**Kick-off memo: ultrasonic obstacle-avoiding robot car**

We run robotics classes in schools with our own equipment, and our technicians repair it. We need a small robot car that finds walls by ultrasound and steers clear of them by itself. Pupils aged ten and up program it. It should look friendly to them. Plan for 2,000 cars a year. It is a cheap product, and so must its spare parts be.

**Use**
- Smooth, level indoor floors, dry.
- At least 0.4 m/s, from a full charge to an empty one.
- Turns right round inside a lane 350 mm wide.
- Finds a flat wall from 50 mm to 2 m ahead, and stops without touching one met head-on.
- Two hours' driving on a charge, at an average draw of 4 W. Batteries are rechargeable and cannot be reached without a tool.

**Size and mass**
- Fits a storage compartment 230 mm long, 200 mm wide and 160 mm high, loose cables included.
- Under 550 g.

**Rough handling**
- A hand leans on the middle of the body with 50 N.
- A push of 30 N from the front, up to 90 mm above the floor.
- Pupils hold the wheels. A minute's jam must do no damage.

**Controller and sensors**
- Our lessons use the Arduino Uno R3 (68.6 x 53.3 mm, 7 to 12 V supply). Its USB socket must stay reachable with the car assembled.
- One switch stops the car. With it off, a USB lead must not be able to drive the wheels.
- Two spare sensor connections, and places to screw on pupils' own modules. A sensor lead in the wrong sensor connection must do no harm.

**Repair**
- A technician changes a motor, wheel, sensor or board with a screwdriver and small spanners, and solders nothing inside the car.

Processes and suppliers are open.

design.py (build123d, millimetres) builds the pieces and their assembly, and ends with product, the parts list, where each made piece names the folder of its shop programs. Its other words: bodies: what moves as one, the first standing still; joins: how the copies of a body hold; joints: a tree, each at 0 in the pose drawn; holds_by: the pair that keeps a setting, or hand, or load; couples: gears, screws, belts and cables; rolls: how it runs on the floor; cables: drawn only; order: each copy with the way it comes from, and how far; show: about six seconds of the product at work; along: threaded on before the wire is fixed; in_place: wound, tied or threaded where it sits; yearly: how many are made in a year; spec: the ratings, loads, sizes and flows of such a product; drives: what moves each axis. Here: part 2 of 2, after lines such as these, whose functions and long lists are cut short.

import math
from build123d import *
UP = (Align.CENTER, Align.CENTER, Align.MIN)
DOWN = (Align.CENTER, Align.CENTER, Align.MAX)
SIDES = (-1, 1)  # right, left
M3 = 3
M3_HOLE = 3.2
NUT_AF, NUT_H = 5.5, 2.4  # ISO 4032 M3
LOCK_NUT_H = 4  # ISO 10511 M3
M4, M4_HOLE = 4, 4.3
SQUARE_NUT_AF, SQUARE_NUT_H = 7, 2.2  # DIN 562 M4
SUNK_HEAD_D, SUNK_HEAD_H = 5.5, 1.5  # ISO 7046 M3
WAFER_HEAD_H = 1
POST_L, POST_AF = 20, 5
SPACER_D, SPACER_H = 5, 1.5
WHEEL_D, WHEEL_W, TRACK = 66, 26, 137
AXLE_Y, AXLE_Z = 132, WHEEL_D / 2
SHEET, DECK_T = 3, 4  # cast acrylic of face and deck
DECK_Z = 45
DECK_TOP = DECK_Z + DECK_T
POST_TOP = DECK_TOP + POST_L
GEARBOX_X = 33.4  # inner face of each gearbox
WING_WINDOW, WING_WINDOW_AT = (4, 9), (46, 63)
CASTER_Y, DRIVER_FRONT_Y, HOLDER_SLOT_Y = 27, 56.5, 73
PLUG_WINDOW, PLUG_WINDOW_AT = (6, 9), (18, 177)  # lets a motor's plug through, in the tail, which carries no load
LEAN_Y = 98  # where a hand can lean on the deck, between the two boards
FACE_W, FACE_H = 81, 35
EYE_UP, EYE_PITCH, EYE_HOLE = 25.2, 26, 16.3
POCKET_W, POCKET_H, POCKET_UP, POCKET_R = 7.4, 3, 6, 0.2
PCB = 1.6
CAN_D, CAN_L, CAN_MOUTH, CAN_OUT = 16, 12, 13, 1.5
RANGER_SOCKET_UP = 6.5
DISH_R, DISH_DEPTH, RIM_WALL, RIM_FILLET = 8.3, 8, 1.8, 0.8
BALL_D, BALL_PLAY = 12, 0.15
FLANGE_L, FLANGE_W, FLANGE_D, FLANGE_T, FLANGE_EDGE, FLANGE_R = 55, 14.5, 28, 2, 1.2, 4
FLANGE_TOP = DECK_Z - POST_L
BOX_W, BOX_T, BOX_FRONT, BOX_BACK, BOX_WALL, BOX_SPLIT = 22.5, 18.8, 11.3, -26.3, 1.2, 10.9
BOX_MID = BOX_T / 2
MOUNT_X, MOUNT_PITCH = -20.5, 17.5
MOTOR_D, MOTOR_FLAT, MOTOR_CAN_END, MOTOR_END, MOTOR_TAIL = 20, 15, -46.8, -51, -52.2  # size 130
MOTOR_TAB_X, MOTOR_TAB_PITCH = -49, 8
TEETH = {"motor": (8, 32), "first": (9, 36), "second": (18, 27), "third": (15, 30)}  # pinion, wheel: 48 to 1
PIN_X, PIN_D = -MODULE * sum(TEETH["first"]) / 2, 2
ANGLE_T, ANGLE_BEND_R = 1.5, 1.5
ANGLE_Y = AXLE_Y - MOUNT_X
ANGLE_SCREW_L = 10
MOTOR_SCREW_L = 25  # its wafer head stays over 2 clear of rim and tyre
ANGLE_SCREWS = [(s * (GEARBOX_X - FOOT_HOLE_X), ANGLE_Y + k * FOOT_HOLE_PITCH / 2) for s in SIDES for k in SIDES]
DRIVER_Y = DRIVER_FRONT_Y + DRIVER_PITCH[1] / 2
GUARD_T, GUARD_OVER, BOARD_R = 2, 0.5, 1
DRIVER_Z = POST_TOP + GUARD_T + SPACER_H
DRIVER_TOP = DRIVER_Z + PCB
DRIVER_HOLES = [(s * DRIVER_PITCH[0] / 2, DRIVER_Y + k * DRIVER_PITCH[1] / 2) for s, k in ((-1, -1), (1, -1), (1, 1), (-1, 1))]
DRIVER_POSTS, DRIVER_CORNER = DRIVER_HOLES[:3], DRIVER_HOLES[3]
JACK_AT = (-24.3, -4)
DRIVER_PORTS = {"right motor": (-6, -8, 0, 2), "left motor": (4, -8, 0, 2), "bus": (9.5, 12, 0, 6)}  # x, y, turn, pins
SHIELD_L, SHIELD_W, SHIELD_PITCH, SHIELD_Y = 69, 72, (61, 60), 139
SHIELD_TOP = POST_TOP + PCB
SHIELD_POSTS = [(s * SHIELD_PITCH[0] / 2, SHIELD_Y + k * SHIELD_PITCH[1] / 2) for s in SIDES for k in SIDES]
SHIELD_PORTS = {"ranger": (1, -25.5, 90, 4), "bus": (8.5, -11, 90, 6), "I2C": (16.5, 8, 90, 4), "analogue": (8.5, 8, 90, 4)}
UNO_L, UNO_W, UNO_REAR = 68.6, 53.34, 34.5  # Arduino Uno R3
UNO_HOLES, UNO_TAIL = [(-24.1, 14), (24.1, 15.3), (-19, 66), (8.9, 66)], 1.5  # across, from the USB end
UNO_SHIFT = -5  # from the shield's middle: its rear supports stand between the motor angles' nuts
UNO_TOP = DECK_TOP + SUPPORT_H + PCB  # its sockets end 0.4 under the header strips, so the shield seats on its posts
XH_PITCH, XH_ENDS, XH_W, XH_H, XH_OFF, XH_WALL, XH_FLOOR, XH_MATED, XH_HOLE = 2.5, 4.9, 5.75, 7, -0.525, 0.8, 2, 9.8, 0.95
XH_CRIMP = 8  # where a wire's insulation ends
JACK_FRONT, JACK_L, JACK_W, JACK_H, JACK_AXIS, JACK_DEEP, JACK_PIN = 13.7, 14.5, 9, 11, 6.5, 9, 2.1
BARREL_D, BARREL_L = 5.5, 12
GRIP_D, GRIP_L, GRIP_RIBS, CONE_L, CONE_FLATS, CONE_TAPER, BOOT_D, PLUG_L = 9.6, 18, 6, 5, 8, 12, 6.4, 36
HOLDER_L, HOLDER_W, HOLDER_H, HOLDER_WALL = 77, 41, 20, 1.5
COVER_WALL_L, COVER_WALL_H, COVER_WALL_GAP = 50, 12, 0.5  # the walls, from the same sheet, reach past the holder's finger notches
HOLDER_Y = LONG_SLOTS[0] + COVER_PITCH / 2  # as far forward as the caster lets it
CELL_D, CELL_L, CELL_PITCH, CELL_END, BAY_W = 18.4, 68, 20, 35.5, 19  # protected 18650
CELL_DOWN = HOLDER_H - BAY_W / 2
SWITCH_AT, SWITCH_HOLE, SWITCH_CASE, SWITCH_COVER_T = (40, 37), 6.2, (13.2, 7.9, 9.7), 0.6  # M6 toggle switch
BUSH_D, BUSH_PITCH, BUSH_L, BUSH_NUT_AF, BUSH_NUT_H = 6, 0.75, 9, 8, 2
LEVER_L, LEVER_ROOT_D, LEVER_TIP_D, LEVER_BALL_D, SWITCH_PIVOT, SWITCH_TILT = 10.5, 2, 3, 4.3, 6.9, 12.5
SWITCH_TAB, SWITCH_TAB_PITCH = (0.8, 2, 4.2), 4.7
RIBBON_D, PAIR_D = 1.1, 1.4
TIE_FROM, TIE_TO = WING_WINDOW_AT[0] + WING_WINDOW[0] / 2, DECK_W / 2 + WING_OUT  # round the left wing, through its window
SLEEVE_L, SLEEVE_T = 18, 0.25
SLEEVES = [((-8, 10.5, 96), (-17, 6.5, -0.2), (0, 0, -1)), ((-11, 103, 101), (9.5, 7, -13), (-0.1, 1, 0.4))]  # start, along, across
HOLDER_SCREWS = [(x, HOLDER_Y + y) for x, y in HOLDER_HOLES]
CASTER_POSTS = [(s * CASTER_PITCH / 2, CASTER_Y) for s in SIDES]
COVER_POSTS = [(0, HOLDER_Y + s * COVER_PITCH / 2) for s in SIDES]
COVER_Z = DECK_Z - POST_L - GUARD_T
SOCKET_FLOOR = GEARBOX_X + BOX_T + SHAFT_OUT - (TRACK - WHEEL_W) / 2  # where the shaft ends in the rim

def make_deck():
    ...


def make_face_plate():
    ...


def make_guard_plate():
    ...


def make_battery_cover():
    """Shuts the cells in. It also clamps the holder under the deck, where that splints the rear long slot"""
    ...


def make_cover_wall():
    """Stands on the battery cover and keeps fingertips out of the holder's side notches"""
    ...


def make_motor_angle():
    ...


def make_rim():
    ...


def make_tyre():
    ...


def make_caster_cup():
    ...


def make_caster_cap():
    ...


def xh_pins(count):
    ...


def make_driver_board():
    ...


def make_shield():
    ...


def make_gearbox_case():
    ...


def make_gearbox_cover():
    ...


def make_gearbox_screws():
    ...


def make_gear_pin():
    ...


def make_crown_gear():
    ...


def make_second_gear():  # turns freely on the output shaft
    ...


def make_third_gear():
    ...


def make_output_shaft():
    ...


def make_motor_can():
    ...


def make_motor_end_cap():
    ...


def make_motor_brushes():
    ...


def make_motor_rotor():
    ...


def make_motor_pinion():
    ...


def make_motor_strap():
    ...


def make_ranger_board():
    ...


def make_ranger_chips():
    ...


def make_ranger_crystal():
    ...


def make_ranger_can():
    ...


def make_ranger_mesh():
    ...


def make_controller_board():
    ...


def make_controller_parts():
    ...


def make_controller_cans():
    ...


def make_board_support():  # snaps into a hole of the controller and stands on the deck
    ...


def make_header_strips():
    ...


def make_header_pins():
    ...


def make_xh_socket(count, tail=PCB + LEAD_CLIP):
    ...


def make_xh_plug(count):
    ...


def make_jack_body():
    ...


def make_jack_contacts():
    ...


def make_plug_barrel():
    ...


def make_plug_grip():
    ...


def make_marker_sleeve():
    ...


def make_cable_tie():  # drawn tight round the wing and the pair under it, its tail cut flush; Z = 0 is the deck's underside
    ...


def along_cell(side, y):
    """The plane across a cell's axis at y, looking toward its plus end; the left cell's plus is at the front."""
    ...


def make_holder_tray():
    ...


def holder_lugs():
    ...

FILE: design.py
def make_holder_contacts():
    inside = HOLDER_L / 2 - HOLDER_WALL
    length = inside + CELL_END - CELL_L - 0.4  # the spring is drawn 0.4 into its cell
    coil = Helix(pitch=length / 3, height=length, radius=5.5, cone_angle=-20)
    with BuildPart() as spring:
        with BuildSketch(Plane(coil @ 0, z_dir=coil % 0)):
            Circle(0.35)
        sweep(path=coil, is_frenet=True)
    with BuildPart() as contacts:
        with Locations((0, inside - 0.2, -CELL_DOWN)):  # the bridge that puts the cells in series
            Box(CELL_PITCH + 13, 0.4, 13)
            with Locations((0, 0, 0.5)):
                Box(CELL_PITCH - CELL_D, 1, 13, align=(Align.CENTER, Align.CENTER, Align.MIN), mode=Mode.SUBTRACT)
        with Locations(*[(s * CELL_PITCH / 2, 0.2 - inside, -CELL_DOWN) for s in SIDES]):
            Box(13, 0.4, 13)
        add(holder_lugs())
        for s in SIDES:
            with Locations(along_cell(s, -s * CELL_END)):
                Cylinder(3, inside - CELL_END, align=UP)
            with Locations(along_cell(s, s * (inside - 0.45))):
                add(spring.part)
    return contacts.part


def make_cell():
    with BuildPart() as cell:
        Cylinder(CELL_D / 2, CELL_L - 1.2, align=UP)
        chamfer(cell.edges().filter_by(GeomType.CIRCLE), 0.4)
        Cylinder(3.3, CELL_L, align=UP)
    return cell.part


def make_switch_housing():  # Z = 0 is the deck's underside
    length, width, depth = SWITCH_CASE
    with BuildPart() as housing:
        with Locations((0, 0, -SWITCH_COVER_T)):
            Box(length - 0.4, width - 0.4, depth - SWITCH_COVER_T, align=DOWN)
        chamfer(housing.edges().group_by(Axis.Z)[0], 0.5)
        with Locations((0, 0, -depth), (SWITCH_TAB_PITCH, 0, -depth)):
            Box(*SWITCH_TAB, align=DOWN)
    return housing.part


def make_switch_bush():
    with BuildPart() as bush:
        Box(*SWITCH_CASE[:2], SWITCH_COVER_T, align=DOWN)
        Cylinder(BUSH_D / 2, BUSH_L, align=UP)
        chamfer(bush.edges().group_by(Axis.Z)[-1], 0.4)
        with Locations((0, 0, SWITCH_PIVOT - LEVER_BALL_D / 2 - 0.05)):
            Cylinder(LEVER_BALL_D / 2 + 0.05, BUSH_L, align=UP, mode=Mode.SUBTRACT)
    return bush.part


def make_switch_lever():
    reach = BUSH_L - SWITCH_PIVOT + LEVER_L - LEVER_TIP_D / 2
    with BuildPart() as lever:
        Sphere(LEVER_BALL_D / 2)
        Cone(LEVER_ROOT_D / 2, LEVER_TIP_D / 2, reach, align=UP)
        with Locations((0, 0, reach)):
            Sphere(LEVER_TIP_D / 2)
    return lever.part


# ---------------------------------------------------------------- Bought: fasteners


def cross_recess(top, span, depth):
    with BuildPart() as recess:
        with Locations((0, 0, top)):
            Box(span, span / 4, depth, align=DOWN)
            Box(span / 4, span, depth, align=DOWN)
            Cone(span / 6, span / 2, depth, align=DOWN, mode=Mode.INTERSECT)
    return recess.part


def make_screw(length, thread=M3, head=5.6, height=2.4, tip=0.35):
    """Pan head with a cross recess."""
    with BuildPart() as screw:
        Cylinder(head / 2, height, align=UP)
        fillet(screw.edges().sort_by(Axis.Z)[-1], height / 2)
        Cylinder(thread / 2, length, align=DOWN)
        chamfer(screw.edges().sort_by(Axis.Z)[0], tip)
        add(cross_recess(height, thread, height * 0.7), mode=Mode.SUBTRACT)
    return screw.part


def make_countersunk_screw(length):
    with BuildPart() as screw:
        Cylinder(SUNK_HEAD_D / 2, SUNK_HEAD_H, align=DOWN)
        with Locations((0, 0, -SUNK_HEAD_H)):
            Cone(M3 / 2, M3 / 2 + SUNK_HEAD_H, SUNK_HEAD_H, align=UP, mode=Mode.INTERSECT)
        Cylinder(M3 / 2, length, align=DOWN)
        chamfer(screw.edges().sort_by(Axis.Z)[0], 0.35)
        add(cross_recess(0, M3, 1.5), mode=Mode.SUBTRACT)
    return screw.part


def threaded_hexagon(flats, height, thread=M3):
    with BuildPart() as hexagon:
        Cylinder(0.59 * flats, height, align=UP)
        chamfer(hexagon.edges().filter_by(GeomType.CIRCLE), 0.08 * flats)
        with BuildSketch():
            RegularPolygon(flats / 2, 6, major_radius=False)
            Circle(thread / 2, mode=Mode.SUBTRACT)
        extrude(amount=height, mode=Mode.INTERSECT)
    return hexagon.part


def make_nut():
    return threaded_hexagon(NUT_AF, NUT_H)


def make_lock_nut():
    with BuildPart() as nut:
        add(make_nut())
        with Locations((0, 0, NUT_H)):  # the crown over the nylon ring
            Cylinder(2.6, LOCK_NUT_H - NUT_H, align=UP)
        fillet(nut.edges().sort_by(Axis.Z)[-1], 0.4)
        Cylinder(M3 / 2, LOCK_NUT_H, align=UP, mode=Mode.SUBTRACT)
    return nut.part


def make_switch_nut():
    return threaded_hexagon(BUSH_NUT_AF, BUSH_NUT_H, BUSH_D)


def make_post():
    return threaded_hexagon(POST_AF, POST_L)


def make_square_nut():
    with BuildPart() as nut:
        Box(SQUARE_NUT_AF, SQUARE_NUT_AF, SQUARE_NUT_H, align=UP)
        Hole(M4 / 2)
    return nut.part


def make_spacer():
    with BuildPart() as spacer:
        Cylinder(SPACER_D / 2, SPACER_H, align=UP)
        Hole(M3_HOLE / 2)
    return spacer.part


def make_ball():
    with BuildPart() as ball:
        Sphere(BALL_D / 2)
    return ball.part


# ---------------------------------------------------------------- Places

FLIP = Rot(180, 0, 0)
FACE_PLACE = Location((0, SHEET, DECK_TOP), (90, 0, 0))
RANGER_PLACE = Location((0, CAN_L - CAN_OUT, DECK_TOP + EYE_UP), (90, 0, 0))
RANGER_PORT = RANGER_PLACE * Location((0, RANGER_SOCKET_UP, XH_W / 2 + XH_OFF), (-90, 0, 0))
DRIVER_PLACE = Location((0, DRIVER_Y, DRIVER_Z))
SHIELD_PLACE = Location((0, SHIELD_Y, POST_TOP))
JACK_PLACE = DRIVER_PLACE * Pos(*JACK_AT, PCB)
PLUG_PLACE = JACK_PLACE * Location((JACK_DEEP - JACK_FRONT - BARREL_L, 0, JACK_AXIS), (0, -90, 0))
HOLDER_PLACE = Location((0, HOLDER_Y, DECK_Z))
UNO_PLACE = Location((0, SHIELD_Y + UNO_SHIFT, UNO_TOP))
HEADER_PLACE = SHIELD_PLACE * Pos(0, UNO_SHIFT)
SWITCH_PLACE = Location((*SWITCH_AT, DECK_Z))
DRIVER_PORT = {name: DRIVER_PLACE * Location((x, y, PCB), turn) for name, (x, y, turn, _) in DRIVER_PORTS.items()}
SHIELD_PORT = {name: SHIELD_PLACE * Location((x, y, PCB), turn) for name, (x, y, turn, _) in SHIELD_PORTS.items()}
MOTOR_PLACES = [Plane((s * GEARBOX_X, AXLE_Y, AXLE_Z), x_dir=(0, -1, 0), z_dir=(s, 0, 0)).location for s in SIDES]
WHEEL_PLACES = [Plane((s * (TRACK - WHEEL_W) / 2, AXLE_Y, AXLE_Z), x_dir=(0, 1, 0), z_dir=(s, 0, 0)).location for s in SIDES]
COVER_WALL_PLACES = [Plane((s * (HOLDER_W / 2 + COVER_WALL_GAP), HOLDER_Y, COVER_Z + GUARD_T), x_dir=(0, s, 0), z_dir=(s, 0, 0)).location for s in SIDES]


def sleeve_plane(start, along, across):
    along, across = Vector(along).normalized(), Vector(across)
    return Plane(start, x_dir=across - along * across.dot(along), z_dir=along)


def point(place, *at):
    return (place * Pos(*at)).position


def direction(place, *way):
    return point(place, *way) - place.position


# ---------------------------------------------------------------- Wires


def wire(points, colour, diameter):
    """One wire through points; a point may come with its direction."""
    spots = [Vector(p[0] if isinstance(p, list) else p) for p in points]
    through = []
    for k, (given, spot) in enumerate(zip(points, spots)):
        chords = [(b - a).normalized() for a, b in zip(spots[max(k - 1, 0):k + 1], spots[max(k - 1, 0) + 1:k + 2])]
        way = Vector(given[1]) if isinstance(given, list) else sum(chords, Vector())
        through.append(["chassis", [round(v, 2) for v in spot], [round(v, 3) for v in way.normalized()]])
    return {"d": diameter, "finish": f"{colour} plastic", "through": through}


def strand(stations, k, count, pitch):
    """The points of the k-th of count wires that lie side by side; a station is a point of their middle and the way across them."""
    spots, points = [Vector(spot) for spot, _ in stations], []
    for i, (_, across) in enumerate(stations):
        along = (spots[min(i + 1, len(spots) - 1)] - spots[max(i - 1, 0)]).normalized()
        across = Vector(across) - along * along.dot(Vector(across))
        points.append(spots[i] + across.normalized() * pitch * (k - (count - 1) / 2))
    return points


def crimp(port, k, count, way):
    """The end of a wire in its plug, leaving it (1) or entering it (-1)."""
    x = xh_pins(count)[k][0]
    return [[point(port, x, 0, z), direction(port, 0, 0, way)] for z in (XH_CRIMP, XH_MATED)][::way]


def in_sleeve(sleeve, k):
    plane = sleeve_plane(*sleeve)
    return [[plane.from_local_coords(((k - 1.5) * RIBBON_D, 0, z)), plane.z_dir] for z in (0, SLEEVE_L)]


X, Y, Z = Vector(1, 0, 0), Vector(0, 1, 0), Vector(0, 0, 1)
RANGER_TWIST = Vector(-2, 8.7, 95.4), Vector(1.8, 1, -0.2)  # middle, and the step from wire to wire: half a turn between plug and sleeve
RANGER_RIBBON = [((-39, 23, 95.6), -Z), ((-50, 27.5, 95.6), -Z), ((-56, 35, 97), -Z), ((-62, 50, 102), -Z), ((-66, 66, 105), -Z), ((-63, 81, 107.5), (0.3, 0, -1)),
                 ((-53, 92, 108.5), (0, 1, -1.2)), ((-38, 99, 105.5), (0, 1, -0.1)), ((-25, 100, 103.5), (0, 1, 0.4)), ((-17, 100.5, 104), (0, 1, 0.4))]
BUS_RIBBON = [((10, 80, 94), X), ((11.5, 78, 103), X), ((15.5, 77, 113), X), ((21.5, 79, 126.5), X), ((26.5, 86, 135), (1, 0, -0.3)), ((29.5, 99, 139.5), (1, 0, -0.6)),
              ((27.5, 112, 134), (1, 0, -0.6)), ((21, 121, 122), (1, 0, -0.5)), ((13, 126, 109), (1, 0.5, -0.4)), ((8.5, 128, 98), (0.5, 1, 0)), ((8, 128, 91), Y)]
POWER_PAIR = [((-83, 65, 78.5), (0.5, 0, -1)), ((-88, 64, 72.5), (1, 0.3, -0.5)), ((-89.5, 63, 66.5), (0.6, 1, 0)), ((-84, 63, 61.5), (0, 1, -1)), ((-71, 68, 60.5), (0, 0.3, -1)),
              ((-53, 76, 60), -Z), ((-40, 84, 60.3), -Z), ((-27, 92, 58.5), -Z), ((-16, 95, 55), (0, -0.5, -1)), ((-5, 95, 50.5), -Y), ((8, 94, 49.8), -Y), ((24, 93, 49.8), -Y),
              ((38, 92.5, 50), -Y), ((47, 90, 51), (-0.5, -1, 0)), ((53.5, 85, 48.5), (-0.5, -1, 0.5)), ((53.5, 78, 43), (-1, 0, 0)), ((51.5, 70, 43.6), -X)]  # round the deck's left edge
MOTOR_PAIR_Z = DECK_TOP + PAIR_D / 2 + 0.1  # on the deck, under the controller
MOTOR_ARCHES = [
    [((-18, 130, MOTOR_PAIR_Z), X), ((-24.4, 110, MOTOR_PAIR_Z), X), ((-24.4, 99, MOTOR_PAIR_Z), X), ((-24.4, 90, 51.5), X), ((-25, 86.5, 57), X), ((-28.5, 88, 63.5), (1, 0, 0.5)), ((-34.5, 90, 69), (1, 0.8, 1)),
     ((-38.7, 90, 76.5), (0.4, 1, 0)), ((-32.5, 90, 83), (0, 1, -1)), ((-19, 85, 84.5), (0, 1, -1)), ((-9, 75, 87.5), (1, 0, -0.3)), ((-6.5, 67, 92), X), ((-6, 62, 89.5), X)],
    [((18, 130, MOTOR_PAIR_Z), X), ((18, 112, MOTOR_PAIR_Z), X), ((18, 105, MOTOR_PAIR_Z + 0.3), X), ((19, 98, 52), X), ((22, 92, 58), X), ((25, 89, 66), X), ((25, 88.5, 74), X), ((22, 82, 84), X), ((13, 73, 90), X), ((6, 67, 92.3), X), ((4, 62, 89.5), X)],
]


def ranger_wire(k):
    middle, step = RANGER_TWIST
    return (crimp(RANGER_PORT, k, 4, 1) + [middle + step * (k - 1.5)] + in_sleeve(SLEEVES[0], k) + strand(RANGER_RIBBON, k, 4, RIBBON_D)
            + in_sleeve(SLEEVES[1], k) + crimp(SHIELD_PORT["ranger"], k, 4, -1))


def motor_lead(side, k):
    s = SIDES[side]
    x, y = s * PLUG_WINDOW_AT[0] + (k - 0.5) * PAIR_D, PLUG_WINDOW_AT[1]
    tab = Vector(s * (GEARBOX_X - 0.6), AXLE_Y - MOTOR_TAB_X, AXLE_Z + s * (k - 0.5) * MOTOR_TAB_PITCH)
    through_window = [[tab, (-s, 0, 0)], [(x, y, DECK_TOP - 2.5), (0, -0.6, 1)], [(x, y - PLUG_WINDOW[1], MOTOR_PAIR_Z + 0.6), -Y]]
    port = DRIVER_PORT[("right motor", "left motor")[side]]
    return wire(through_window + strand(MOTOR_ARCHES[side], k, 2, PAIR_D) + crimp(port, k, 2, -1), ("red", "black")[k], PAIR_D)


def power_lead(k):
    in_plug = [[point(PLUG_PLACE, (0.5 - k) * PAIR_D, 0, z), -X] for z in (GRIP_L - 3, PLUG_L)]
    in_tie = [((TIE_FROM + TIE_TO) / 2 + (0.5 - k) * PAIR_D, WING_WINDOW_AT[1], DECK_Z - PAIR_D / 2), -Y]
    return in_plug + strand(POWER_PAIR, k, 2, PAIR_D) + [in_tie]


def on_switch(k, way):
    """The end of a wire on a tab of the switch, leaving it to the rear (1) or reaching it from there (-1)."""
    _, width, length = SWITCH_TAB
    return [[point(SWITCH_PLACE, k * SWITCH_TAB_PITCH, y, -SWITCH_CASE[2] - length + width / 2), Y * way] for y in (width / 2, SWITCH_CASE[1] / 2)][::way]


LUGS = [point(HOLDER_PLACE, s * CELL_PITCH / 2, -HOLDER_L / 2 - HOLDER_WALL - 0.2, -CELL_DOWN) for s in SIDES]  # minus, plus

if __name__ == "__main__":
    short_screw, angle_screw, motor_screw, nut, post = make_screw(8), make_screw(ANGLE_SCREW_L), make_screw(MOTOR_SCREW_L, height=WAFER_HEAD_H), make_nut(), make_post()
    board_screw, wheel_screw, holder_screw = make_screw(10, height=WAFER_HEAD_H), make_screw(6.5, 2.2, 4.2, 1.8, 0.8), make_countersunk_screw(10)
    angle, rim, tyre, spacer, cell, sleeve = make_motor_angle(), make_rim(), make_tyre(), make_spacer(), make_cell(), make_marker_sleeve()
    can, mesh, lock_nut, support, cover_wall = make_ranger_can(), make_ranger_mesh(), make_lock_nut(), make_board_support(), make_cover_wall()
    sockets, plugs = {n: make_xh_socket(n) for n in (2, 4, 6)}, {n: make_xh_plug(n) for n in (2, 4, 6)}
    eyes = [RANGER_PLACE * Pos(s * EYE_PITCH / 2, 0) for s in SIDES]
    mounts = [place * Pos(MOUNT_X, k * MOUNT_PITCH / 2) for place in MOTOR_PLACES for k in SIDES]
    motor_ports, bus_ports = [DRIVER_PORT["right motor"], DRIVER_PORT["left motor"]], [DRIVER_PORT["bus"], SHIELD_PORT["bus"]]

    def in_both_motors(piece):
        return [place * piece for place in MOTOR_PLACES]

    assembly = Compound(children=[
        Location((0, 0, DECK_Z)) * make_deck(),  # Deck-1
        FACE_PLACE * make_face_plate(),  # Face plate-1
        Location((0, SHEET / 2, DECK_Z)) * FLIP * make_screw(14, M4, 8, 3.1),  # Face screw-1
        Location((0, SHEET / 2, DECK_TOP + POCKET_UP)) * make_square_nut(),  # Square nut-1
        RANGER_PLACE * make_ranger_board(),  # Ranger board-1
        RANGER_PLACE * make_ranger_chips(),  # Ranger chips-1
        RANGER_PLACE * make_ranger_crystal(),  # Ranger crystal-1
        RANGER_PORT * make_xh_socket(4, tail=0),  # Ranger socket-1
        *[place * can for place in eyes],  # Ranger can
        *[place * mesh for place in eyes],  # Ranger mesh
        *[Location((s * GEARBOX_X, ANGLE_Y, DECK_Z), 90 + 90 * s) * angle for s in SIDES],  # Motor angle
        *in_both_motors(make_gearbox_case()),  # Gearbox case
        *in_both_motors(make_gearbox_cover()),  # Gearbox cover
        *in_both_motors(make_gearbox_screws()),  # Gearbox screws
        *in_both_motors(make_gear_pin()),  # Gear pin
        *in_both_motors(make_crown_gear()),  # Crown gear
        *in_both_motors(make_second_gear()),  # Second gear
        *in_both_motors(make_third_gear()),  # Third gear
        *in_both_motors(make_output_shaft()),  # Output shaft
        *in_both_motors(make_motor_can()),  # Motor can
        *in_both_motors(make_motor_end_cap()),  # Motor end cap
        *in_both_motors(make_motor_brushes()),  # Motor brushes
        *in_both_motors(make_motor_rotor()),  # Motor rotor
        *in_both_motors(make_motor_pinion()),  # Motor pinion
        *in_both_motors(make_motor_strap()),  # Motor strap
        *[place * Pos(0, 0, BOX_T) * motor_screw for place in mounts],  # Motor screw
        *[place * Pos(0, 0, -ANGLE_T) * FLIP * lock_nut for place in mounts],  # Motor nut
        *[Location((x, y, DECK_Z - ANGLE_T)) * FLIP * angle_screw for x, y in ANGLE_SCREWS],  # Angle screw
        *[Location((x, y, DECK_TOP)) * nut for x, y in ANGLE_SCREWS + HOLDER_SCREWS],  # Nut
        Location((*DRIVER_CORNER, POST_TOP - NUT_H)) * nut,  # Nut-7
        *[place * rim for place in WHEEL_PLACES],  # Rim
        *[place * Rot(0, 0, 180) * tyre for place in WHEEL_PLACES],  # Tyre
        *[place * Pos(0, 0, SOCKET_FLOOR + RIM_WALL) * wheel_screw for place in WHEEL_PLACES],  # Wheel screw
        Location((0, CASTER_Y, 0)) * make_caster_cup(),  # Caster cup-1
        Location((0, CASTER_Y, 0)) * make_caster_cap(),  # Caster cap-1
        Location((0, CASTER_Y, BALL_D / 2)) * make_ball(),  # Caster ball-1
        *[Location((x, y, DECK_TOP)) * post for x, y in DRIVER_POSTS + SHIELD_POSTS],  # Post
        *[Location((x, y, FLANGE_TOP)) * post for x, y in CASTER_POSTS],  # Post
        *[Location((x, y, DECK_Z - POST_L)) * post for x, y in COVER_POSTS],  # Post
        *[Location((x, y, DECK_Z)) * FLIP * short_screw for x, y in DRIVER_POSTS + SHIELD_POSTS],  # Post screw
        *[Location((x, y, DECK_TOP)) * short_screw for x, y in CASTER_POSTS],  # Post screw
        *[Location((x, y, FLANGE_TOP - FLANGE_T)) * FLIP * short_screw for x, y in CASTER_POSTS],  # Post screw
        *[Location((x, y, SHIELD_TOP)) * short_screw for x, y in SHIELD_POSTS],  # Post screw
        *[Location((x, y, DECK_TOP)) * short_screw for x, y in COVER_POSTS],  # Post screw
        *[Location((x, y, COVER_Z)) * FLIP * short_screw for x, y in COVER_POSTS],  # Post screw
        Location((0, DRIVER_Y, POST_TOP)) * make_guard_plate(),  # Guard plate-1
        *[Location((x, y, POST_TOP + GUARD_T)) * spacer for x, y in DRIVER_HOLES],  # Spacer
        DRIVER_PLACE * make_driver_board(),  # Driver board-1
        *[Location((x, y, DRIVER_TOP)) * board_screw for x, y in DRIVER_HOLES],  # Board screw
        JACK_PLACE * make_jack_body(),  # Jack body-1
        JACK_PLACE * make_jack_contacts(),  # Jack contacts-1
        PLUG_PLACE * make_plug_barrel(),  # Power plug barrel-1
        PLUG_PLACE * make_plug_grip(),  # Power plug grip-1
        SHIELD_PLACE * make_shield(),  # Shield-1
        HEADER_PLACE * make_header_strips(),  # Header strips-1
        HEADER_PLACE * make_header_pins(),  # Header pins-1
        UNO_PLACE * make_controller_board(),  # Controller board-1
        UNO_PLACE * make_controller_parts(),  # Controller parts-1
        UNO_PLACE * make_controller_cans(),  # Controller cans-1
        *[UNO_PLACE * Pos(x, UNO_REAR - y, -PCB) * support for x, y in UNO_HOLES],  # Board support
        *[place * sockets[2] for place in motor_ports],  # Motor socket
        *[place * plugs[2] for place in motor_ports],  # Motor plug
        *[place * sockets[6] for place in bus_ports],  # Bus socket
        *[place * plugs[6] for place in bus_ports],  # Bus plug
        *[SHIELD_PORT[name] * sockets[4] for name in ("ranger", "I2C", "analogue")],  # Sensor socket
        *[place * plugs[4] for place in (RANGER_PORT, SHIELD_PORT["ranger"])],  # Sensor plug
        *[sleeve_plane(*where).location * sleeve for where in SLEEVES],  # Marker sleeve
        Location(((TIE_FROM + TIE_TO) / 2, WING_WINDOW_AT[1], DECK_Z)) * make_cable_tie(),  # Cable tie-1
        HOLDER_PLACE * make_holder_tray(),  # Holder tray-1
        HOLDER_PLACE * make_holder_contacts(),  # Holder contacts-1
        *[Location((x, y, DECK_Z - HOLDER_WALL)) * FLIP * holder_screw for x, y in HOLDER_SCREWS],  # Holder screw
        *[HOLDER_PLACE * along_cell(s, s * (CELL_L - CELL_END)).location * cell for s in SIDES],  # Cell
        Location((0, HOLDER_Y, COVER_Z)) * make_battery_cover(),  # Battery cover-1
        *[place * cover_wall for place in COVER_WALL_PLACES],  # Cover wall
        SWITCH_PLACE * make_switch_housing(),  # Switch housing-1
        SWITCH_PLACE * make_switch_bush(),  # Switch bush-1
        SWITCH_PLACE * Location((0, 0, SWITCH_PIVOT), (0, SWITCH_TILT, 0)) * make_switch_lever(),  # Switch lever-1
        Location((*SWITCH_AT, DECK_TOP)) * make_switch_nut(),  # Switch nut-1
    ])


GEAR_MOTOR = "TT gear motor with gearbox 1:48, 3-6 V, 200 rpm, stall 1 A and 0.08 N m, shaft on both sides"
WHEEL = "TT robot wheel 66 x 26, five spokes, rubber tyre, socket for a 5.4 shaft with two flats"
CASTER = "plastic ball caster for robots, 12 mm steel ball, 25 high, two holes 44 apart"
RANGER = "HC-SR04 ultrasonic ranger, 5 V 15 mA, 2 to 400 cm, with a JST XH socket"
CONTROLLER = "Arduino Uno R3 controller, 7-12 V"
HEADERS = "pin header set for Uno R3, 1x6, 1x8, 1x8 and 1x10, 2.54 mm pitch"
JACK = "DC-005 power jack 5.5 x 2.1, legs clipped, 24 V 2.5 A"
POWER_PLUG = "DC barrel plug 5.5 x 2.1 x 12, centre plus, 24 V 2.5 A"
HOLDER = "battery holder 2 x 18650 with clips, 77 x 41 x 20, 7.4 V 2 A"
SWITCH = "miniature toggle switch with an M6 x 0.75 bush, for a panel up to 4 mm, on-off, 1-pole, 3 A"
RED, YELLOW = "#d5141e plastic", "#f2cf0c plastic"
GEARBOX_PARTS = ["Gearbox case", "Gearbox cover", "Gearbox screws", "Gear pin", "Crown gear", "Second gear", "Third gear", "Output shaft",
                 "Motor can", "Motor end cap", "Motor brushes", "Motor rotor", "Motor pinion", "Motor strap"]
HANDS = [(1, "right", -1), (2, "left", 1)]  # copy, name, side
BELOW, ABOVE, FRONT, BEHIND = [0, 0, -1], [0, 0, 1], [0, -1, 0], [0, 1, 0]


def bought(name, material, finish, grams, **more):
    return {"bought": name, "material": material, "finish": finish, "grams": grams, **more}


def m3_thread(male, start, end):
    return {"male": male, "d": M3, "pitch": 0.5, "from": [0, 0, start], "to": [0, 0, end]}


def copies(name, *numbers):
    return [f"{name}-{n}" for n in numbers]


def put(names, way=None, travel=30):
    return {"put": names, "from": way, "travel": travel} if way else {"put": names}


def ratio(stage):
    return TEETH[stage][1] / TEETH[stage][0]


def drive_joints(hand, s):
    x, pin_y = s * (GEARBOX_X + BOX_MID), AXLE_Y - PIN_X
    hinges = [("wheel", AXLE_Y, [1, 0, 0]), ("third gear", pin_y, [1, 0, 0]), ("second gear", AXLE_Y, [1, 0, 0]), ("crown gear", pin_y, [1, 0, 0]), ("rotor", AXLE_Y - MOTOR_CAN_END, [0, -s, 0])]
    return [{"name": f"{hand} {name}", "type": "hinge", "on": "chassis", "moves": f"{hand} {name}", "at": [x, y, AXLE_Z], "axis": axis} for name, y, axis in hinges]


def drive_couples(n, hand):
    train = [("third gear", "wheel", -ratio("third"), "Third gear", "Output shaft"), ("second gear", "third gear", -ratio("second"), "Second gear", "Third gear"),
             ("crown gear", "second gear", -ratio("first"), "Crown gear", "Second gear"), ("rotor", "crown gear", ratio("motor"), "Motor pinion", "Crown gear")]
    return [{"follows": f"{hand} {a}", "drive": f"{hand} {b}", "ratio": r, "between": [f"{p}-{n}", f"{q}-{n}"]} for a, b, r, p, q in train]


def drive_steps(n, hand, s):
    pair = (2 * n - 1, 2 * n)
    return [
        {"group": f"{hand} drive", "steps": [
            put([f"{name}-{n}" for name in GEARBOX_PARTS]), put([f"Motor angle-{n}"], [-s, 0, 0]),
            put(copies("Motor screw", *pair), [s, 0, 0]), put(copies("Motor nut", *pair), [-s, 0, 0])]},
        put([f"@{hand} drive"], BELOW), put(copies("Angle screw", *pair), BELOW, 40), put(copies("Nut", *pair), ABOVE)]


def wheel_steps(n, s):
    return [put([f"Rim-{n}", f"Tyre-{n}"], [s, 0, 0]), put([f"Wheel screw-{n}"], [s, 0, 0])]


product = {
    "name": "Ultrasonic obstacle-avoiding robot car",
    "yearly": 2000,
    "pieces": {
        "Deck": {"folder": "deck", "material": "acrylic", "finish": RED},
        "Face plate": {"folder": "face_plate", "material": "acrylic", "finish": RED},
        "Guard plate": {"folder": "guard_plate", "material": "acrylic", "finish": YELLOW},
        "Battery cover": {"folder": "battery_cover", "material": "acrylic", "finish": YELLOW},
        "Cover wall": {"folder": "cover_wall", "material": "acrylic", "finish": YELLOW},
        "Motor angle": {"folder": "motor_angle", "material": "mild steel S235", "finish": "zinc steel"},
        "Driver board": {"folder": "driver_board", "material": "FR4", "finish": "white plastic"},  # both boards: white solder mask
        "Shield": {"folder": "shield", "material": "FR4", "finish": "white plastic"},
        "Rim": bought(WHEEL, "ABS", YELLOW, 16),
        "Tyre": bought(WHEEL, "rubber NR", "black rubber", 18),
        "Caster cup": bought(CASTER, "ABS", YELLOW, 3.2),
        "Caster cap": bought(CASTER, "ABS", YELLOW, 1.7),
        "Caster ball": bought(CASTER, "steel", "chrome", 7.1),
        "Gearbox case": bought(GEAR_MOTOR, "ABS", YELLOW, 4.2),
        "Gearbox cover": bought(GEAR_MOTOR, "ABS", YELLOW, 3.4),
        "Gearbox screws": bought(GEAR_MOTOR, "steel", "zinc steel", 0.6),
        "Gear pin": bought(GEAR_MOTOR, "hardened steel", "steel", 0.4),
        "Crown gear": bought(GEAR_MOTOR, "acetal (POM)", "black plastic", 0.4),
        "Second gear": bought(GEAR_MOTOR, "acetal (POM)", "white plastic", 0.8),
        "Third gear": bought(GEAR_MOTOR, "acetal (POM)", "white plastic", 0.5),
        "Output shaft": bought(GEAR_MOTOR, "acetal (POM)", "white plastic", 1.5),
        "Motor can": bought(GEAR_MOTOR, "steel", "zinc steel", 10),
        "Motor end cap": bought(GEAR_MOTOR, "PA6", "black plastic", 0.9),
        "Motor brushes": bought(GEAR_MOTOR, "phosphor bronze", "brass", 0.1),
        "Motor rotor": bought(GEAR_MOTOR, "steel and copper", "copper", 6),
        "Motor pinion": bought(GEAR_MOTOR, "acetal (POM)", "white plastic", 0.1),
        "Motor strap": bought(GEAR_MOTOR, "PC", "clear", 0.4, flexible=True),
        "Ranger board": bought(RANGER, "FR4", "#1b55a8 paint", 2.8),
        "Ranger chips": bought(RANGER, "epoxy", "black plastic", 0.5),
        "Ranger crystal": bought(RANGER, "steel", "nickel", 0.5),
        "Ranger socket": bought(RANGER, "PA6", "white plastic", 0.4),
        "Ranger can": bought(RANGER, "aluminium", "aluminium", 1.6),
        "Ranger mesh": bought(RANGER, "PA6", "black plastic", 0.6),
        "Controller board": bought(CONTROLLER, "FR4", "#1b55a8 paint", 12),
        "Controller parts": bought(CONTROLLER, "PBT", "black plastic", 8.5),
        "Controller cans": bought(CONTROLLER, "steel", "nickel", 4.5),
        "Header strips": bought(HEADERS, "PBT", "black plastic", 0.8),
        "Header pins": bought(HEADERS, "brass, tin-plated", "nickel", 1.2),
        "Jack body": bought(JACK, "PBT", "black plastic", 1.2),
        "Jack contacts": bought(JACK, "brass, nickel-plated", "nickel", 0.4),
        "Power plug barrel": bought(POWER_PLUG, "brass, nickel-plated", "nickel", 1.8),
        "Power plug grip": bought(POWER_PLUG, "PVC", "black plastic", 1.7),
        "Motor socket": bought("JST XH socket B2B-XH-A, 2 pins, 3 A", "PA6", "white plastic", 0.2),
        "Motor plug": bought("JST XH plug XHP-2 with crimped contacts, 3 A", "PA6", "white plastic", 0.2),
        "Sensor socket": bought("JST XH socket B4B-XH-A, 4 pins, 3 A", "PA6", "white plastic", 0.4),
        "Sensor plug": bought("JST XH plug XHP-4 with crimped contacts, 3 A", "PA6", "white plastic", 0.4),
        "Bus socket": bought("JST XH socket B6B-XH-A, 6 pins, 3 A", "PA6", "white plastic", 0.6),
        "Bus plug": bought("JST XH plug XHP-6 with crimped contacts, 3 A", "PA6", "white plastic", 0.6),
        "Marker sleeve": bought("heat-shrink cable marker tag, 18 long", "polyolefin", "#f4e23a plastic", 0.1),
        "Cable tie": bought("cable tie 2.5 x 100, nylon, 80 N", "PA6", "white plastic", 0.3, flexible=True),
        "Holder tray": bought(HOLDER, "PP", "black plastic", 11),
        "Holder contacts": bought(HOLDER, "spring steel, nickel plated", "nickel", 2.5, flexible=True),
        "Cell": bought("18650 lithium-ion cell 3.7 V 2000 mAh with protection circuit and PTC thermistor", "steel", "#2a62c0 plastic", 43),
        "Switch housing": bought(SWITCH, "thermoset plastic", "black plastic", 1.3),
        "Switch bush": bought(SWITCH, "brass", "nickel", 1.6, threads=[{**m3_thread(True, 0.5, BUSH_L), "d": BUSH_D, "pitch": BUSH_PITCH}]),
        "Switch lever": bought(SWITCH, "brass", "chrome", 0.9),
        "Switch nut": bought("thin panel nut M6x0.75, hexagon 8, 2 thick, brass", "brass", "nickel", 0.52, threads=[{**m3_thread(False, 0, BUSH_NUT_H), "d": BUSH_D, "pitch": BUSH_PITCH}]),
        "Post": bought("hexagon standoff M3 x 20, female-female, 5 across flats, nickel-plated brass", "brass", "nickel", 2.6,
                       threads=[m3_thread(False, 0, POST_L / 2), m3_thread(False, POST_L, POST_L / 2)]),
        "Spacer": bought("nylon spacer 3.2 x 5 x 1.5", "PA6", "white plastic", 0.02),
        "Board support": bought("nylon snap-in circuit board support with a flat foot, 7 high, for a 3.2 hole in a 1.6 board", "PA6", "white plastic", 0.15),
        "Post screw": {"bought": "ISO7045 M3x8"},
        "Angle screw": bought("pan head screw ISO 7045 M3 x 10 with a nylon locking patch", "steel", "zinc steel", 0.8, threads=[m3_thread(True, 0, -ANGLE_SCREW_L)]),
        "Face screw": {"bought": "ISO7045 M4x14"},
        "Motor screw": bought("wafer-head screw M3 x 25, cross recess", "steel", "nickel", 1.3, threads=[m3_thread(True, 0, -MOTOR_SCREW_L)]),
        "Wheel screw": {"bought": "TAPPING 2.2x6.5"},
        "Board screw": bought("wafer-head screw M3 x 10, cross recess", "steel", "nickel", 0.7, threads=[m3_thread(True, 0, -10)]),

        "Holder screw": bought("nylon countersunk screw ISO 7046 M3 x 10, cross recess", "PA6", "white plastic", 0.09, threads=[m3_thread(True, -SUNK_HEAD_H, -10)]),
        "Nut": {"bought": "ISO4032 M3"},
        "Motor nut": {"bought": "ISO10511 M3"},
        "Square nut": bought("square nut DIN 562 M4", "steel", "zinc steel", 0.6, threads=[{**m3_thread(False, 0, SQUARE_NUT_H), "d": M4, "pitch": 0.7}]),
    },
    "bodies": {
        "chassis": ["Deck-1"],
        **{f"{hand} {body}": [f"{name}-{n}" for name in names] for n, hand, _ in HANDS for body, names in (
            ("wheel", ["Output shaft", "Rim", "Tyre", "Wheel screw"]), ("third gear", ["Third gear"]), ("second gear", ["Second gear"]),
            ("crown gear", ["Crown gear"]), ("rotor", ["Motor rotor", "Motor pinion"]))},
        "caster ball": ["Caster ball-1"],
        "switch lever": ["Switch lever-1"],
    },
    "joins": [
        *[[f"Ranger can-{n}", "Face plate-1", "glue"] for n in (1, 2)],  # hot-melt, which peels off for a change
        *[[f"Cover wall-{n}", "Battery cover-1", "glue"] for n in (1, 2)],  # acrylic cement
        *[[f"Cell-{n}", "Holder tray-1", "snap"] for n in (1, 2)],  # with the cover unscrewed, they come out by hand to be charged
        *[[support, "Controller board-1", "snap"] for support in copies("Board support", 1, 2, 3, 4)],
        ["Cable tie-1", "Deck-1", "tie"],
        *[[part, "Driver board-1", "solder"] for part in ("Jack contacts-1", "Motor socket-1", "Motor socket-2", "Bus socket-1")],
        *[[part, "Shield-1", "solder"] for part in ("Header pins-1", "Bus socket-2", *copies("Sensor socket", 1, 2, 3))],
        ["Header pins-1", "Controller parts-1", "press"],
        ["Power plug barrel-1", "Jack contacts-1", "press"],
        *[[f"{kind} plug-{n}", f"{kind} socket-{n}", "press"] for kind in ("Motor", "Bus") for n in (1, 2)],
        ["Sensor plug-1", "Ranger socket-1", "press"],
        ["Sensor plug-2", "Sensor socket-1", "press"],
    ],
    "joints": [
        *[joint for _, hand, s in HANDS for joint in drive_joints(hand, s)],
        {"name": "caster", "type": "ball", "on": "chassis", "moves": "caster ball", "at": [0, CASTER_Y, BALL_D / 2], "axis": [1, 0, 0]},
        {"name": "main switch", "type": "hinge", "on": "chassis", "moves": "switch lever", "at": [*SWITCH_AT, DECK_Z + SWITCH_PIVOT], "axis": [0, -1, 0],
         "range": [0, 2 * SWITCH_TILT], "holds_by": ["Switch lever-1", "Switch bush-1"]},  # its own spring snaps it past centre
    ],
    "couples": [couple for n, hand, _ in HANDS for couple in drive_couples(n, hand)],
    # The motor's ratings at 6 V, which fresh cells give it; at 7.4 V the bridge leaves it about 180 rpm and 0.06 N m
    # The controller ramps every start, stop and reversal over 0.4 s by PWM, which keeps the caster on the floor.
    "drives": [{"joint": f"{hand} wheel", "by": [f"Motor can-{n}", f"Motor rotor-{n}"], "rated": 0.02, "peak": 0.08, "speed": 1200} for n, hand, _ in HANDS],
    "rolls": {"along": FRONT, "wheels": [[f"{hand} wheel", f"Tyre-{n}"] for n, hand, _ in HANDS] + [["caster.turn", "Caster ball-1"]]},
    # Battery rail: two protected 18650 cells, 6.4 to 8.4 V, 1.9 A with both motors stalled; by the main switch, which is the stop, and the 22 AWG pair to the driver's jack,
    #   then a 1.1 A resettable fuse and a Schottky diode. It feeds the L293's bridges and, by the brown wire of the bus ribbon, the shield's step-up converter.
    # Controller rail: 8.6 V, 90 mA, from that converter to VIN, down to 3 V on the battery rail. Its diode keeps USB or an adapter on the controller off the battery rail,
    #   so the motors have no supply but through the switch.
    # Driver logic rail: 5 V, 65 mA, from the driver's low-dropout regulator. Sensor rail: 5 V, 20 mA, from the controller's regulator.
    # Right motor: bridge outputs 1 and 2 (1 A, 2 A peak, with freewheel diodes; the motor stalls at 1 A), by its red and black pair. Left motor: outputs 3 and 4, likewise.
    #   A cut-out on the driver drops both enables once the bridges' mean current passes 0.8 A, which a stall does in half a second, and tries again a second later.
    #   The pairs are soldered to the motors' tabs on the bench, under a dab of hot-melt that takes their strain
    # Bus ribbon: black ground, brown battery, red, orange, yellow and green the four bridge inputs, from the PWM pins D10, D9, D6 and D5.
    # Ranger ribbon, pin to pin in the order of RANGER_PINS: black ground, brown echo to D3, red trigger from D2, orange 5 V. There are no brakes, encoders or fans.
    #   The shield's two spare four-pin ports have the same order: ground, SDA, SCL, 5 V and ground, A0, A1, 5 V
    "cables": [
        *[wire(ranger_wire(k), colour, RIBBON_D) for k, colour in enumerate(("black", "#8a5a36", "#d01c28", "#f4601e"))],
        *[wire(crimp(DRIVER_PORT["bus"], k, 6, 1) + strand(BUS_RIBBON, k, 6, RIBBON_D) + crimp(SHIELD_PORT["bus"], k, 6, -1), colour, RIBBON_D)
          for k, colour in enumerate(("black", "#8a5a36", "#d01c28", "#f4601e", "#f0dc1e", "#12a070"))],
        *[motor_lead(side, k) for side in range(2) for k in range(2)],
        wire(power_lead(0) + [(49.5, 56, 39), (46, 49, 33)] + on_switch(1, -1), "red", PAIR_D),
        wire(on_switch(0, 1) + [(38, 48, 32.1), (33, 50, 32.1), (27.5, 47.5, 32.2), (22, 43.5, 32.5), (15, 43, 34), [LUGS[1], (-0.5, 1, 0)]], "red", PAIR_D),
        wire(power_lead(1) + [(46, 54, 42), (36, 48, 39.5), (20, 41, 39), (2, 39.5, 37), (-7, 41.5, 35), [LUGS[0], (-0.2, 1, 0)]], "black", PAIR_D),
    ],
    "order": [
        put(["Deck-1"]),
        put(copies("Post", *range(1, 8)), ABOVE), put(copies("Post screw", *range(1, 8)), BELOW),
        *[step for hand in HANDS for step in drive_steps(*hand)],
        put(copies("Post", 10, 11), BELOW), put(copies("Post screw", 16, 17), ABOVE),
        # Holder, leads, switch and power plug come as one harness, soldered, sleeved and tested on the bench; nothing is soldered in the car
        put(["Holder tray-1", "Holder contacts-1"], BELOW), put(copies("Holder screw", 1, 2), BELOW), put(copies("Nut", 5, 6), ABOVE),
        {"put": ["Switch housing-1", "Switch bush-1", "Switch lever-1"], "path": [[0, 0, -BUSH_L], [-LEVER_TIP_D, 0, -2 * LEVER_L]]},
        {"put": ["Switch nut-1"], "path": [[0, 0, BUSH_L - DECK_T], [LEVER_TIP_D, 0, 2 * LEVER_L]]},  # 0.3 N m at most on the acrylic
        {"put": ["Cable tie-1"], "in_place": "tied"},  # it takes a pull on the battery lead to the deck
        # While the glue sets, the face lies on shims of CAN_OUT and the cans stand on the bench, which sets them square and their stand-out
        {"group": "face", "steps": [
            put(["Face plate-1"]),
            put(["Ranger board-1", "Ranger chips-1", "Ranger crystal-1", "Ranger socket-1", *copies("Ranger can", 1, 2), *copies("Ranger mesh", 1, 2)], BEHIND)]},
        put(["@face"], ABOVE), put(["Square nut-1"], FRONT), put(["Face screw-1"], BELOW),  # 0.2 N m at most on the acrylic
        put(copies("Post", 8, 9), BELOW), put(copies("Post screw", 8, 9), ABOVE, 60),
        put(["Caster cup-1", "Caster ball-1", "Caster cap-1"], BELOW), put(copies("Post screw", 10, 11), BELOW),
        {"group": "controller", "steps": [
            put(["Shield-1"]), put(["Bus socket-2", *copies("Sensor socket", 1, 2, 3)], ABOVE), put(["Header strips-1", "Header pins-1"], BELOW),
            put(["Controller board-1", "Controller parts-1", "Controller cans-1"], BELOW), put(copies("Board support", 1, 2, 3, 4), BELOW)]},
        put(["@controller"], ABOVE), put(copies("Post screw", 12, 13, 14, 15), ABOVE),
        {"group": "driver", "steps": [put(["Driver board-1"]), put(["Jack body-1", "Jack contacts-1"], ABOVE), put(["Bus socket-1", *copies("Motor socket", 1, 2)], ABOVE)]},
        put(["Guard plate-1"], ABOVE), put(copies("Spacer", 1, 2, 3, 4), ABOVE), put(["@driver"], ABOVE), put(copies("Board screw", 1, 2, 3, 4), ABOVE), put(["Nut-7"], BELOW, 8),
        *[step for n, _, s in HANDS for step in wheel_steps(n, s)],
        {"put": copies("Marker sleeve", 1, 2), "in_place": "threaded"},
        put([*copies("Motor plug", 1, 2), *copies("Bus plug", 1, 2), *copies("Sensor plug", 1, 2)], ABOVE, 6),
        {"group": "cover", "steps": [put(["Battery cover-1"]), put(copies("Cover wall", 1, 2), ABOVE)]},
        put(copies("Cell", 1, 2), BELOW), put(["@cover"], BELOW), put(copies("Post screw", 18, 19), BELOW),
        put(["Power plug barrel-1", "Power plug grip-1"], [-1, 0, 0]),
    ],
    "show": [
        {"move": {"main switch": 2 * SWITCH_TILT}, "seconds": 0.5},
        {"move": {"roll": 260}, "seconds": 2},
        {"move": {"roll": 130}, "seconds": 1.3},
        {"move": {"roll": 420}, "seconds": 2.2},
    ],
    "spec": {
        "grams": 476,
        "volts": 7.4, "watts": 4, "run_hours": 2,
        "loads": [  # a hand that leans on the deck, and one that pushes the face
            {"on": "Deck-1", "newtons": 50, "way": BELOW, "at": [0, LEAN_Y, DECK_TOP]},
            {"on": "Face plate-1", "newtons": 30, "way": BEHIND, "at": [0, 0, DECK_TOP + EYE_UP + FACE_H / 2]},
        ],
    },
}
